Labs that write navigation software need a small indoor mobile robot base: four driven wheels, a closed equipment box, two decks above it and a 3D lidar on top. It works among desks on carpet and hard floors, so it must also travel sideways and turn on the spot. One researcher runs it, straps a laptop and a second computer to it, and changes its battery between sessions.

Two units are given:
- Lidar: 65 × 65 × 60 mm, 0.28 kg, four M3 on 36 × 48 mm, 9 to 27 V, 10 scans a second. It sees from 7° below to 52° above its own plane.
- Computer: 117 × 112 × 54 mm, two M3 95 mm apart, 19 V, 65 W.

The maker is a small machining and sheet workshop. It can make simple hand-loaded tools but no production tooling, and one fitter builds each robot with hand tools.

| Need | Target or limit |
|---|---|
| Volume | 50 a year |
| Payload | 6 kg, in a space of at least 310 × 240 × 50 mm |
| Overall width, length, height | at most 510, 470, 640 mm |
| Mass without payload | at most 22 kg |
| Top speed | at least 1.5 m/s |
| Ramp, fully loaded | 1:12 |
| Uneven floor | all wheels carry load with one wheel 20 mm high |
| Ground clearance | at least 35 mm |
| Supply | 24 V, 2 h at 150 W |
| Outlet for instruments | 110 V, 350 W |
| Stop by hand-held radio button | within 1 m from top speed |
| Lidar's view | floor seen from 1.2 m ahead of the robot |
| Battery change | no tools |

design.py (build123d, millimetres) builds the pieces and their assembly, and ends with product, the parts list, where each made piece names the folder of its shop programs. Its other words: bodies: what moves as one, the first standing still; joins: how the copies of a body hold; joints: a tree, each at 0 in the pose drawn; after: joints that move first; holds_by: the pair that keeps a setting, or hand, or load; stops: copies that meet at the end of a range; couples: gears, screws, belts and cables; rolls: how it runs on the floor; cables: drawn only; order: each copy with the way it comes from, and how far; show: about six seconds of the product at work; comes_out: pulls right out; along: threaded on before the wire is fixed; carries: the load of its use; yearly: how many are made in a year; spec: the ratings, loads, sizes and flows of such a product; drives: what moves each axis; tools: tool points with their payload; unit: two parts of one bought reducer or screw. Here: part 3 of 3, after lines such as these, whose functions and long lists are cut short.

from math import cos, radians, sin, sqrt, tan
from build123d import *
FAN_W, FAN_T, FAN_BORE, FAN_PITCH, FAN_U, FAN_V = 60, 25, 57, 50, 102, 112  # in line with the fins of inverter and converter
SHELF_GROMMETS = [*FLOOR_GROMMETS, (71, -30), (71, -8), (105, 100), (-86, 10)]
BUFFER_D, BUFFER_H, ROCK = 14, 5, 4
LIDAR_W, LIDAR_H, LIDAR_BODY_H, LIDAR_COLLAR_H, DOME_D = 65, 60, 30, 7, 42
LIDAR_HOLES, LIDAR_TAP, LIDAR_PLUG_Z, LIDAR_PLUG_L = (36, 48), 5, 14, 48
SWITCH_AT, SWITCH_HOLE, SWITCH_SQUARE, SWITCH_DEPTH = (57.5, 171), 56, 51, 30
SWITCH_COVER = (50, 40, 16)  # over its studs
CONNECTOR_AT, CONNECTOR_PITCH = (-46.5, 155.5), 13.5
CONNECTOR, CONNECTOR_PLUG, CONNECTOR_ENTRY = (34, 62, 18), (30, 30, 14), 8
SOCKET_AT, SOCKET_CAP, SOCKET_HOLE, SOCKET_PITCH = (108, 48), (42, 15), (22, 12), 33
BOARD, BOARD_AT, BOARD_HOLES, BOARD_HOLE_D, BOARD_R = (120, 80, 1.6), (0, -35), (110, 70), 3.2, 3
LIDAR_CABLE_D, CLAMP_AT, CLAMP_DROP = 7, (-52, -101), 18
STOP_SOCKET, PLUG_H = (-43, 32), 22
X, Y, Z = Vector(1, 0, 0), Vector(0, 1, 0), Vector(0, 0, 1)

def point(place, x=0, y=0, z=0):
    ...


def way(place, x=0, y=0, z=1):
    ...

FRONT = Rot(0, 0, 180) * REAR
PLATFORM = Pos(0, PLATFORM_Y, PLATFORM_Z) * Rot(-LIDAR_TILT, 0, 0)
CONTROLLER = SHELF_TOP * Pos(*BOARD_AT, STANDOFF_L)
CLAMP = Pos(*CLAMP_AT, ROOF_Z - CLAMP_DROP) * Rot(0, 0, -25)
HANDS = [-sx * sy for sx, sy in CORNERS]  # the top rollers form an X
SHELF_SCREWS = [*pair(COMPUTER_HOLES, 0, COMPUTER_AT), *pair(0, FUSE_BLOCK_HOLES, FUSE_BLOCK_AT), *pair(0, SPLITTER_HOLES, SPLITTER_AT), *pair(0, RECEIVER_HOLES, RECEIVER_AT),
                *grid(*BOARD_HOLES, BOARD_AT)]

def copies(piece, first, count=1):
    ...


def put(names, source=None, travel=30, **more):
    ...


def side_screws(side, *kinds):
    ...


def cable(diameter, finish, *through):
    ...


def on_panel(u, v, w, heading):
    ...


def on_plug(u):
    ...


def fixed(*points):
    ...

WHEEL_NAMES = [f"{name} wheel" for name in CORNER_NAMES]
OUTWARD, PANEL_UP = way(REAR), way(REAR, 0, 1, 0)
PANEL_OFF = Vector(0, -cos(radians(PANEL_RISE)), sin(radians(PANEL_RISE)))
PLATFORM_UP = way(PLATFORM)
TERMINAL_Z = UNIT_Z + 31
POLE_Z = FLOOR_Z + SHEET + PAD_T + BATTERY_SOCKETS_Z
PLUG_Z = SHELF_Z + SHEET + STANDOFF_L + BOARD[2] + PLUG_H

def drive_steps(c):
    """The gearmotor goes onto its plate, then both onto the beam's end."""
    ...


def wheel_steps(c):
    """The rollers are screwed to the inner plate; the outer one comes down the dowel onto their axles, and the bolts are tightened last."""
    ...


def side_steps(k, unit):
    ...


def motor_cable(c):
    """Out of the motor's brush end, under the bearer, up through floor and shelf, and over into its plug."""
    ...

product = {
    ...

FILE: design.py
    # Rails
    #   24 V battery (21 to 29.4 V, 18 Ah): plus through the 50 A main fuse beside the pack, the panel's connector and the battery switch, minus straight,
    #     to the fuse block; single cores of 6 mm2
    #   29.4 V 5 A, charge socket through the panel's connector and the 7.5 A charge fuse beside the pack to its charge port, 1 mm2; this and the leads below have two cores
    #   24 V 15 A, fuse block to controller: stop relay with a precharge resistor and a return diode across it, then four bridges of 6 A, which carry 2.1 A rated and are limited to 3.5 A; 5 V 1 A and 3.3 V are made on the board
    #   24 V 25 A, fuse block to converter, 2.5 mm2; it gives 19 V 21 A
    #   24 V 25 A, fuse block to inverter, 2.5 mm2; it gives 110 V 3.6 A, insulated from the frame, at its own outlet
    #   19 V 5 A, converter to computer, which takes 3.4 A
    #   19 V 2 A, converter to cable splitter, for the lidar's 0.35 A: a full battery lies above the lidar's 27 V
    #   19 V 1 A, converter to both fans, which take 0.1 A each and blow 30 m3/h along the fins: 100 W of loss warm that air by 10 K
    #   5 V 0.9 A, a USB 3 port of the computer to the video sender, which takes 0.6 A
    #   24 V 0.2 A, controller's stop socket to the stop receiver: four cores, for its supply and its contact
    # Loads and inputs
    #   each motor and its encoder: one six-core cable to its socket (bridge, 5 V, two timer inputs); no brakes
    #   lidar: M12 cable to the splitter, Ethernet on to the computer; controller: USB; video sender: HDMI
    #   stop button: on the operator's hand transmitter. The receiver's contact feeds the stop relay's coil, and opens when the button is pressed or the link is lost.
    #     The relay also drops 0.1 s after the processor's pulses end, which its program sends only while commands arrive.
    #     Either way gates short the windings as a brake, and the computer runs on. A bridge that cuts out at speed brakes in pulses, which the return diode leads into the battery
    #   the battery switch cuts all but the charge socket
    "cables": [
        *[motor_cable(c) for c in range(4)],
        # lidar to splitter
        cable(LIDAR_CABLE_D, "black rubber", *fixed((point(PLATFORM, 0, -LIDAR_W / 2 - LIDAR_PLUG_L, LIDAR_PLUG_Z), way(PLATFORM, 0, -1, 0)), ((-1, -92, 561), (-0.05, -1, -0.35)), ((-6, -128, 526), (-0.12, -0.55, -1)),
              ((-17, -152, 430), (-0.05, -0.03, -1)), ((-19, -153, 358), -Z), ((-22, -129, 331), (-0.35, 1, -0.15)), (CLAMP.position, way(CLAMP, -1, 0, 0)),
              ((-92, -83, 314), (-1, 0.45, -0.8)), ((-116, -58, 275), (-0.15, 1, -0.6)), ((-118, -30, 267), Y))),
        # battery to main fuse, charge fuse and the fuse block's minus bus
        cable(6, "red rubber", *fixed(((-30, -83, POLE_Z), -Y), ((-54, -128, 170), (-1, 0, -0.6)), ((-78, -103, 153), Y))),
        cable(6, "black rubber", *fixed(((30, -83, POLE_Z), -Y), ((57, -126, 168), (1, 0, -0.6)), ((82, -101, 151), Y))),
        cable(6, "black rubber", *fixed(((0, -83, POLE_Z), -Y), ((30, -112, 204), (1, 0, 0.4)), ((85, -95, 222), (1, 0.1, 0.2)), ((116, -95, 256), Z), ((108, -94, 294), (-0.1, 0.1, 1)),
              ((105, -65, 322), Y), ((105, -36, 290), -Z))),
        # main fuse, fuse block and charge fuse to the panel's plug; their loops let the panel come back 180 before it is unplugged
        cable(6, "red rubber", *fixed(((-112, -103, 153), -Y), ((-122, -132, 182), (-0.4, -0.1, 1)), ((-142, -115, 219), (0, 0.4, 1)), ((-106, -116, 254), (0.9, -0.6, 0)),
              ((-88, -134, 234), (0, -0.3, -0.9)), ((-100, -145, 190), (0.2, -0.4, -0.8)), ((-76, -158, 176), (1, -0.2, 0.2))), on_plug(-10)),
        cable(6, "red rubber", *fixed(((131, -36, 290), Z), ((135, -68, 320), (0.1, -1, -0.1)), ((135, -100, 282), (0.1, -0.2, -1)), ((133, -122, 211), (0, -0.3, -1)),
              ((104, -133, 171), (-0.9, -0.3, -0.2)), ((25, -152, 164), (-1, -0.2, -0.1)), ((-13, -157, 167), (-0.8, -0.2, 0.1))), on_plug(0)),
        cable(6, "black rubber", *fixed(((112, -101, 151), -Y), ((126, -140, 179), (0.4, -0.2, 0.7)), ((111, -125, 236), (-1, 0.4, 0.8)), ((38, -115, 230), (-0.9, -0.4, -0.1)),
              ((13, -139, 195), (0.1, -0.7, -1)), ((-10, -159, 174), (-0.9, -0.2, 0))), on_plug(10)),
        # the panel's socket to both studs of the switch and to the charge socket
        *[cable(6, "red rubber", on_panel(CONNECTOR_AT[0] + CONNECTOR[0] / 2, v, -CONNECTOR[2] / 2, (1, 0, 0)),
                on_panel(SWITCH_AT[0] - SWITCH_COVER[0] / 2, v, -SWITCH_DEPTH - SWITCH_COVER[2] / 2, (1, 0, 0))) for v in (163, 179)],
        cable(6, "black rubber", on_panel(CONNECTOR_AT[0] + CONNECTOR[0] / 2, 134, -CONNECTOR[2] / 2, (1, 0, 0)), on_panel(60, 118, -6, (1, -0.4, 0)),
              on_panel(SOCKET_AT[0], SOCKET_AT[1] + SOCKET_HOLE[1] / 2 - 0.3, -10, (0, -1, 0))),
        # fuse block to controller, converter and inverter
        cable(6, "red rubber", *fixed(((100, 12, 280), Z), ((73, 5, 315), (-0.9, -0.2, 0.9)), ((47, 1, 323), (-0.9, -0.2, -0.2)), ((24, -3, PLUG_Z), -Z))),
        cable(7, "red rubber", *fixed(((92, -30, 277), -X), ((71, -30, 256), -Z), ((71, -30, 246), -Z), ((95, -30, TERMINAL_Z), X), ((117, -30, TERMINAL_Z), X))),
        cable(7, "red rubber", *fixed(((92, -8, 277), -X), ((71, -8, 256), -Z), ((71, -8, 246), -Z), ((47, -8, TERMINAL_Z), -X), ((-101, -8, TERMINAL_Z), -X))),
        # converter to splitter and computer; computer to splitter, controller and video sender
        cable(4, "red rubber", *fixed(((117, 14, TERMINAL_Z), -X), ((60, 12, 234), -X), ((-68, 10, 236), -X), ((-86, 10, 254), Z), ((-86, 10, 257), Z), ((-100, 10, 271), -X), ((-106, 10, 271), -X))),
        cable(4, "black rubber", *fixed(((133, 50, 210), Y), ((105, 100, 245), Z), ((105, 100, 266), Z), ((82, 100, 290), -X), ((58.5, 100, 290), -X))),
        cable(5, "blue rubber", *fixed(((-58.5, 108, 275), -X), ((-90, 108, 280), (-1, 0, 0.4)), ((-118, 78, 295), -Y), ((-118, 30, 297), -Y), ((-118, 10, 276), -Z))),
        cable(4, "grey rubber", *fixed(((-58.5, 80, 280), -X), ((-78, 80, 280), -X), ((-99, 58, 284), -Y), ((-92, -5, 305), (0.3, -1, 0.4)), ((-24, -60, 322), (1, -0.4, 0)), ((0, -67, PLUG_Z), -Z))),
        cable(5, "black rubber", *fixed(((-58.5, 94, 292), -X), ((-80, 94, 311), Z), ((-58, 94, 331), X), ((20, 86, 338), (1, -0.2, 0)), ((50, 54, 339), -Y), ((50, 40, 339), -Y))),
        # computer to the video sender's supply, stop receiver to controller, converter to fans
        cable(4, "black rubber", *fixed(((58.5, 84, 302), X), ((75, 80, 318), (0, -0.5, 1)), ((66, 58, 337), (-0.3, -1, 0.3)), ((62, 40, 339), -Y))),
        cable(4, "black rubber", *fixed(((-122, 40, 268), -Y), ((-109, 24, 275), (0.9, -0.1, 0.5)), ((-74, 25, 289), (0.8, 0.2, 0.7)), ((-55, 12, 314), (0.7, -0.9, 0.1)),
              (point(CONTROLLER, *STOP_SOCKET, BOARD[2] + PLUG_H), -Z))),
        cable(3, "black rubber", *fixed(((133, 50, 168), Y), ((122, 125, 156), (-0.3, 1, 0)), (point(FRONT, -FAN_U - 10, FAN_V - FAN_W / 2, -FAN_T / 2), way(FRONT, 0, 1, 0)))),
        cable(3, "black rubber", *fixed(((124, 50, 162), Y), ((80, 112, 150), (-1, 0.2, 0)), ((-70, 128, 150), (-1, 0.4, 0)), (point(FRONT, FAN_U, FAN_V - FAN_W / 2, -FAN_T / 2), way(FRONT, 0, 1, 0)))),
    ],
    # The leads inside are laid before the lower deck goes on; those of lidar, video sender and panel follow their pieces
    "order": [
        put("Floor plate-1"), put(copies("Corner block", 1, 4), Z), put(copies("Floor screw", 1, 4), -Z, 15),
        put(copies("Grommet", 1, 4), Z, 10), put("Battery pad-1", Z), put(copies("Anchor nut", 1, 4), -Z, 10), put("Battery holder-2", Z), put(copies("Holder screw", 1, 2), Z, 15),
        put(["Main fuse-1", "Charge fuse-1"], Z), put(copies("Fuse screw", 1, 4), -Z, 12),
        {"group": "rear axle", "steps": [
            put("Axle beam-1"), put("Pivot bush-1", -Y, 15), put("Pivot bush-2", Y, 15), put(copies("Buffer", 1, 2), Z, 12),
            {"group": "pivot", "steps": [put("Pivot bolt-1"), put("Pivot washer-1", Y, 80), put("Pivot bearer-1", Y, 80), put("Thrust washer-1", Y, 70), put("Pivot sleeve-1", Y, 70)]},
            put("@pivot", -Y, 70), put("Thrust washer-2", Y), put("Pivot bearer-2", Y), put("Pivot washer-2", Y, 15), put("Pivot nut-1", Y, 15),
            *drive_steps(0), *drive_steps(1)]},
        put("@rear axle", -Z), put(copies("Bearer screw", 1, 8), Z, 15),
        {"group": "front axle", "steps": [put("Axle beam-2"), *drive_steps(2), *drive_steps(3)]},
        put(copies("Axle pad", 1, 2), -Z), put("@front axle", -Z), put(copies("Axle bolt", 1, 4), Z),
        *side_steps(0, "Inverter-1"), *side_steps(1, "Converter-1"),
        {"group": "shelf", "steps": [
            put("Shelf-1"), put(copies("Grommet", 5, len(SHELF_GROMMETS)), Z, 10), put(["Computer-1", "Fuse block-1", "Cable splitter-1", "Stop receiver-1", *copies("Board standoff", 1, 4)], Z),
            put(copies("Equipment screw", 1, len(SHELF_SCREWS)), -Z, 12),
            {"group": "controller", "steps": [put("Motor controller-1"), put([*copies("Motor socket", 1, 4), "Supply socket-1", "USB socket-1", "Stop socket-1"], Z)]},
            put("@controller", Z), put(copies("Board screw", 1, 4), Z, 10)]},
        put("@shelf", -Y, 300), put(copies("Shelf screw", 1, 4), Z, 15),
        put(copies("Deck block", 1, 4), Z), put(side_screws(-1, "deck"), -X, 15), put(side_screws(1, "deck"), X, 15),
        {"group": "front wall", "steps": [
            put("Front wall-1"), *[put([f"Fan-{k}", f"Fan impeller-{k}"], -way(FRONT)) for k in (1, 2)],
            put(copies("Fan screw", 1, 8), way(FRONT), 40), put(copies("Fan nut", 1, 8), -way(FRONT), 15)]},
        put("@front wall", way(FRONT), 40), put(copies("Wall screw", 1, 4), way(FRONT), 15),
        {"group": "lower deck", "steps": [
            put("Lower deck-1"), put(copies("Deck post", 1, 4), Z), put(copies("Post screw", 1, 4), -Z, 15), put(["Video sender-1", "Cable clamp-1"], -Z), put(copies("Sender screw", 1, 2), Z, 12)]},
        put("@lower deck", Z), put(copies("Deck screw", 1, 16), Z, 15),
        {"group": "upper deck", "steps": [
            put("Upper deck-1"), put(copies("Lidar angle", 1, 2), Z), put(copies("Bracket screw", 9, 4), Z, 20), put(copies("Bracket nut", 9, 4), -Z, 15),
            {"group": "lidar", "steps": [
                put("Lidar platform-1"), put(copies("Lidar angle", 3, 2), -PLATFORM_UP), put(copies("Platform screw", 1, 4), PLATFORM_UP, 20), put(copies("Bracket nut", 13, 4), -PLATFORM_UP, 15),
                put(["Lidar body-1", "Lidar window-1", "Lidar scanner-1", "Lidar plug-1"], PLATFORM_UP), put(copies("Lidar screw", 1, 4), -PLATFORM_UP, 12)]},
            put("Lidar leg-1", -X), put(copies("Bracket screw", 1, 2), -X, 20), put(copies("Bracket nut", 1, 2), X, 12),
            put("Lidar leg-2", X), put(copies("Bracket screw", 5, 2), X, 20), put(copies("Bracket nut", 5, 2), -X, 12),
            put("@lidar", PLATFORM_UP, 40),
            put(copies("Bracket screw", 3, 2), -X, 20), put(copies("Bracket nut", 3, 2), X, 12), put(copies("Bracket screw", 7, 2), X, 20), put(copies("Bracket nut", 7, 2), -X, 12)]},
        put("@upper deck", Z), put(copies("Post screw", 5, 4), Z, 15),
        *[step for c in range(4) for step in wheel_steps(c)],
        put("Battery-1", path=[list(Y * -20), list(Z * 2), list(Y * -260)]),
        put("Battery holder-1", path=[list(Y * -2), list(Z * 4), list(Y * -140)]), put(copies("Thumb screw", 1, 2), Z, 15),
        {"group": "panel", "steps": [
            put("Access panel-1"), put(copies("Panel foot", 1, 2), -OUTWARD), put(["Panel socket-1", "Panel plug-1"], -OUTWARD),
            put(["Battery switch-1", "Switch knob-1", "Switch cap-1"], -OUTWARD),
            put([*copies("Foot screw", 1, 4), *copies("Connector screw", 1, 4), *copies("Switch screw", 1, 4)], OUTWARD, 15),
            put("Charge socket-1", OUTWARD), put(copies("Socket screw", 1, 2), -OUTWARD, 12), put(copies("Latch nut plate", 1, 2), -OUTWARD, 10)]},
        put("@panel", PANEL_OFF, 60),
        *[put([f"Latch base-{k}", f"Latch lever-{k}"], path=[list(PANEL_UP * -8), list(OUTWARD * 30)]) for k in (1, 2)],
        put(copies("Latch screw", 1, 4), OUTWARD, 12),
    ],
    "show": [
        {"move": {"roll": 450, "lidar scan": 720, "fan 1": 1440, "fan 2": 1440}, "seconds": 1.5},
        {"move": {"roll": 0, "lidar scan": 1440, "fan 1": 2880, "fan 2": 2880}, "seconds": 1.5},
        {"move": {**{name: 360 * hand for name, hand in zip(WHEEL_NAMES, HANDS)}, "lidar scan": 2160}, "seconds": 1.5},
        {"move": {"rear axle": ROCK}, "seconds": 0.5},
        {"move": {"rear axle": -ROCK}, "seconds": 0.7},
        {"move": {"rear axle": 0}, "seconds": 0.5},
    ],
    "spec": {"grams": 16600, "size": [458, 416, 575], "volts": 24, "watts": 150, "run_hours": 2},
}
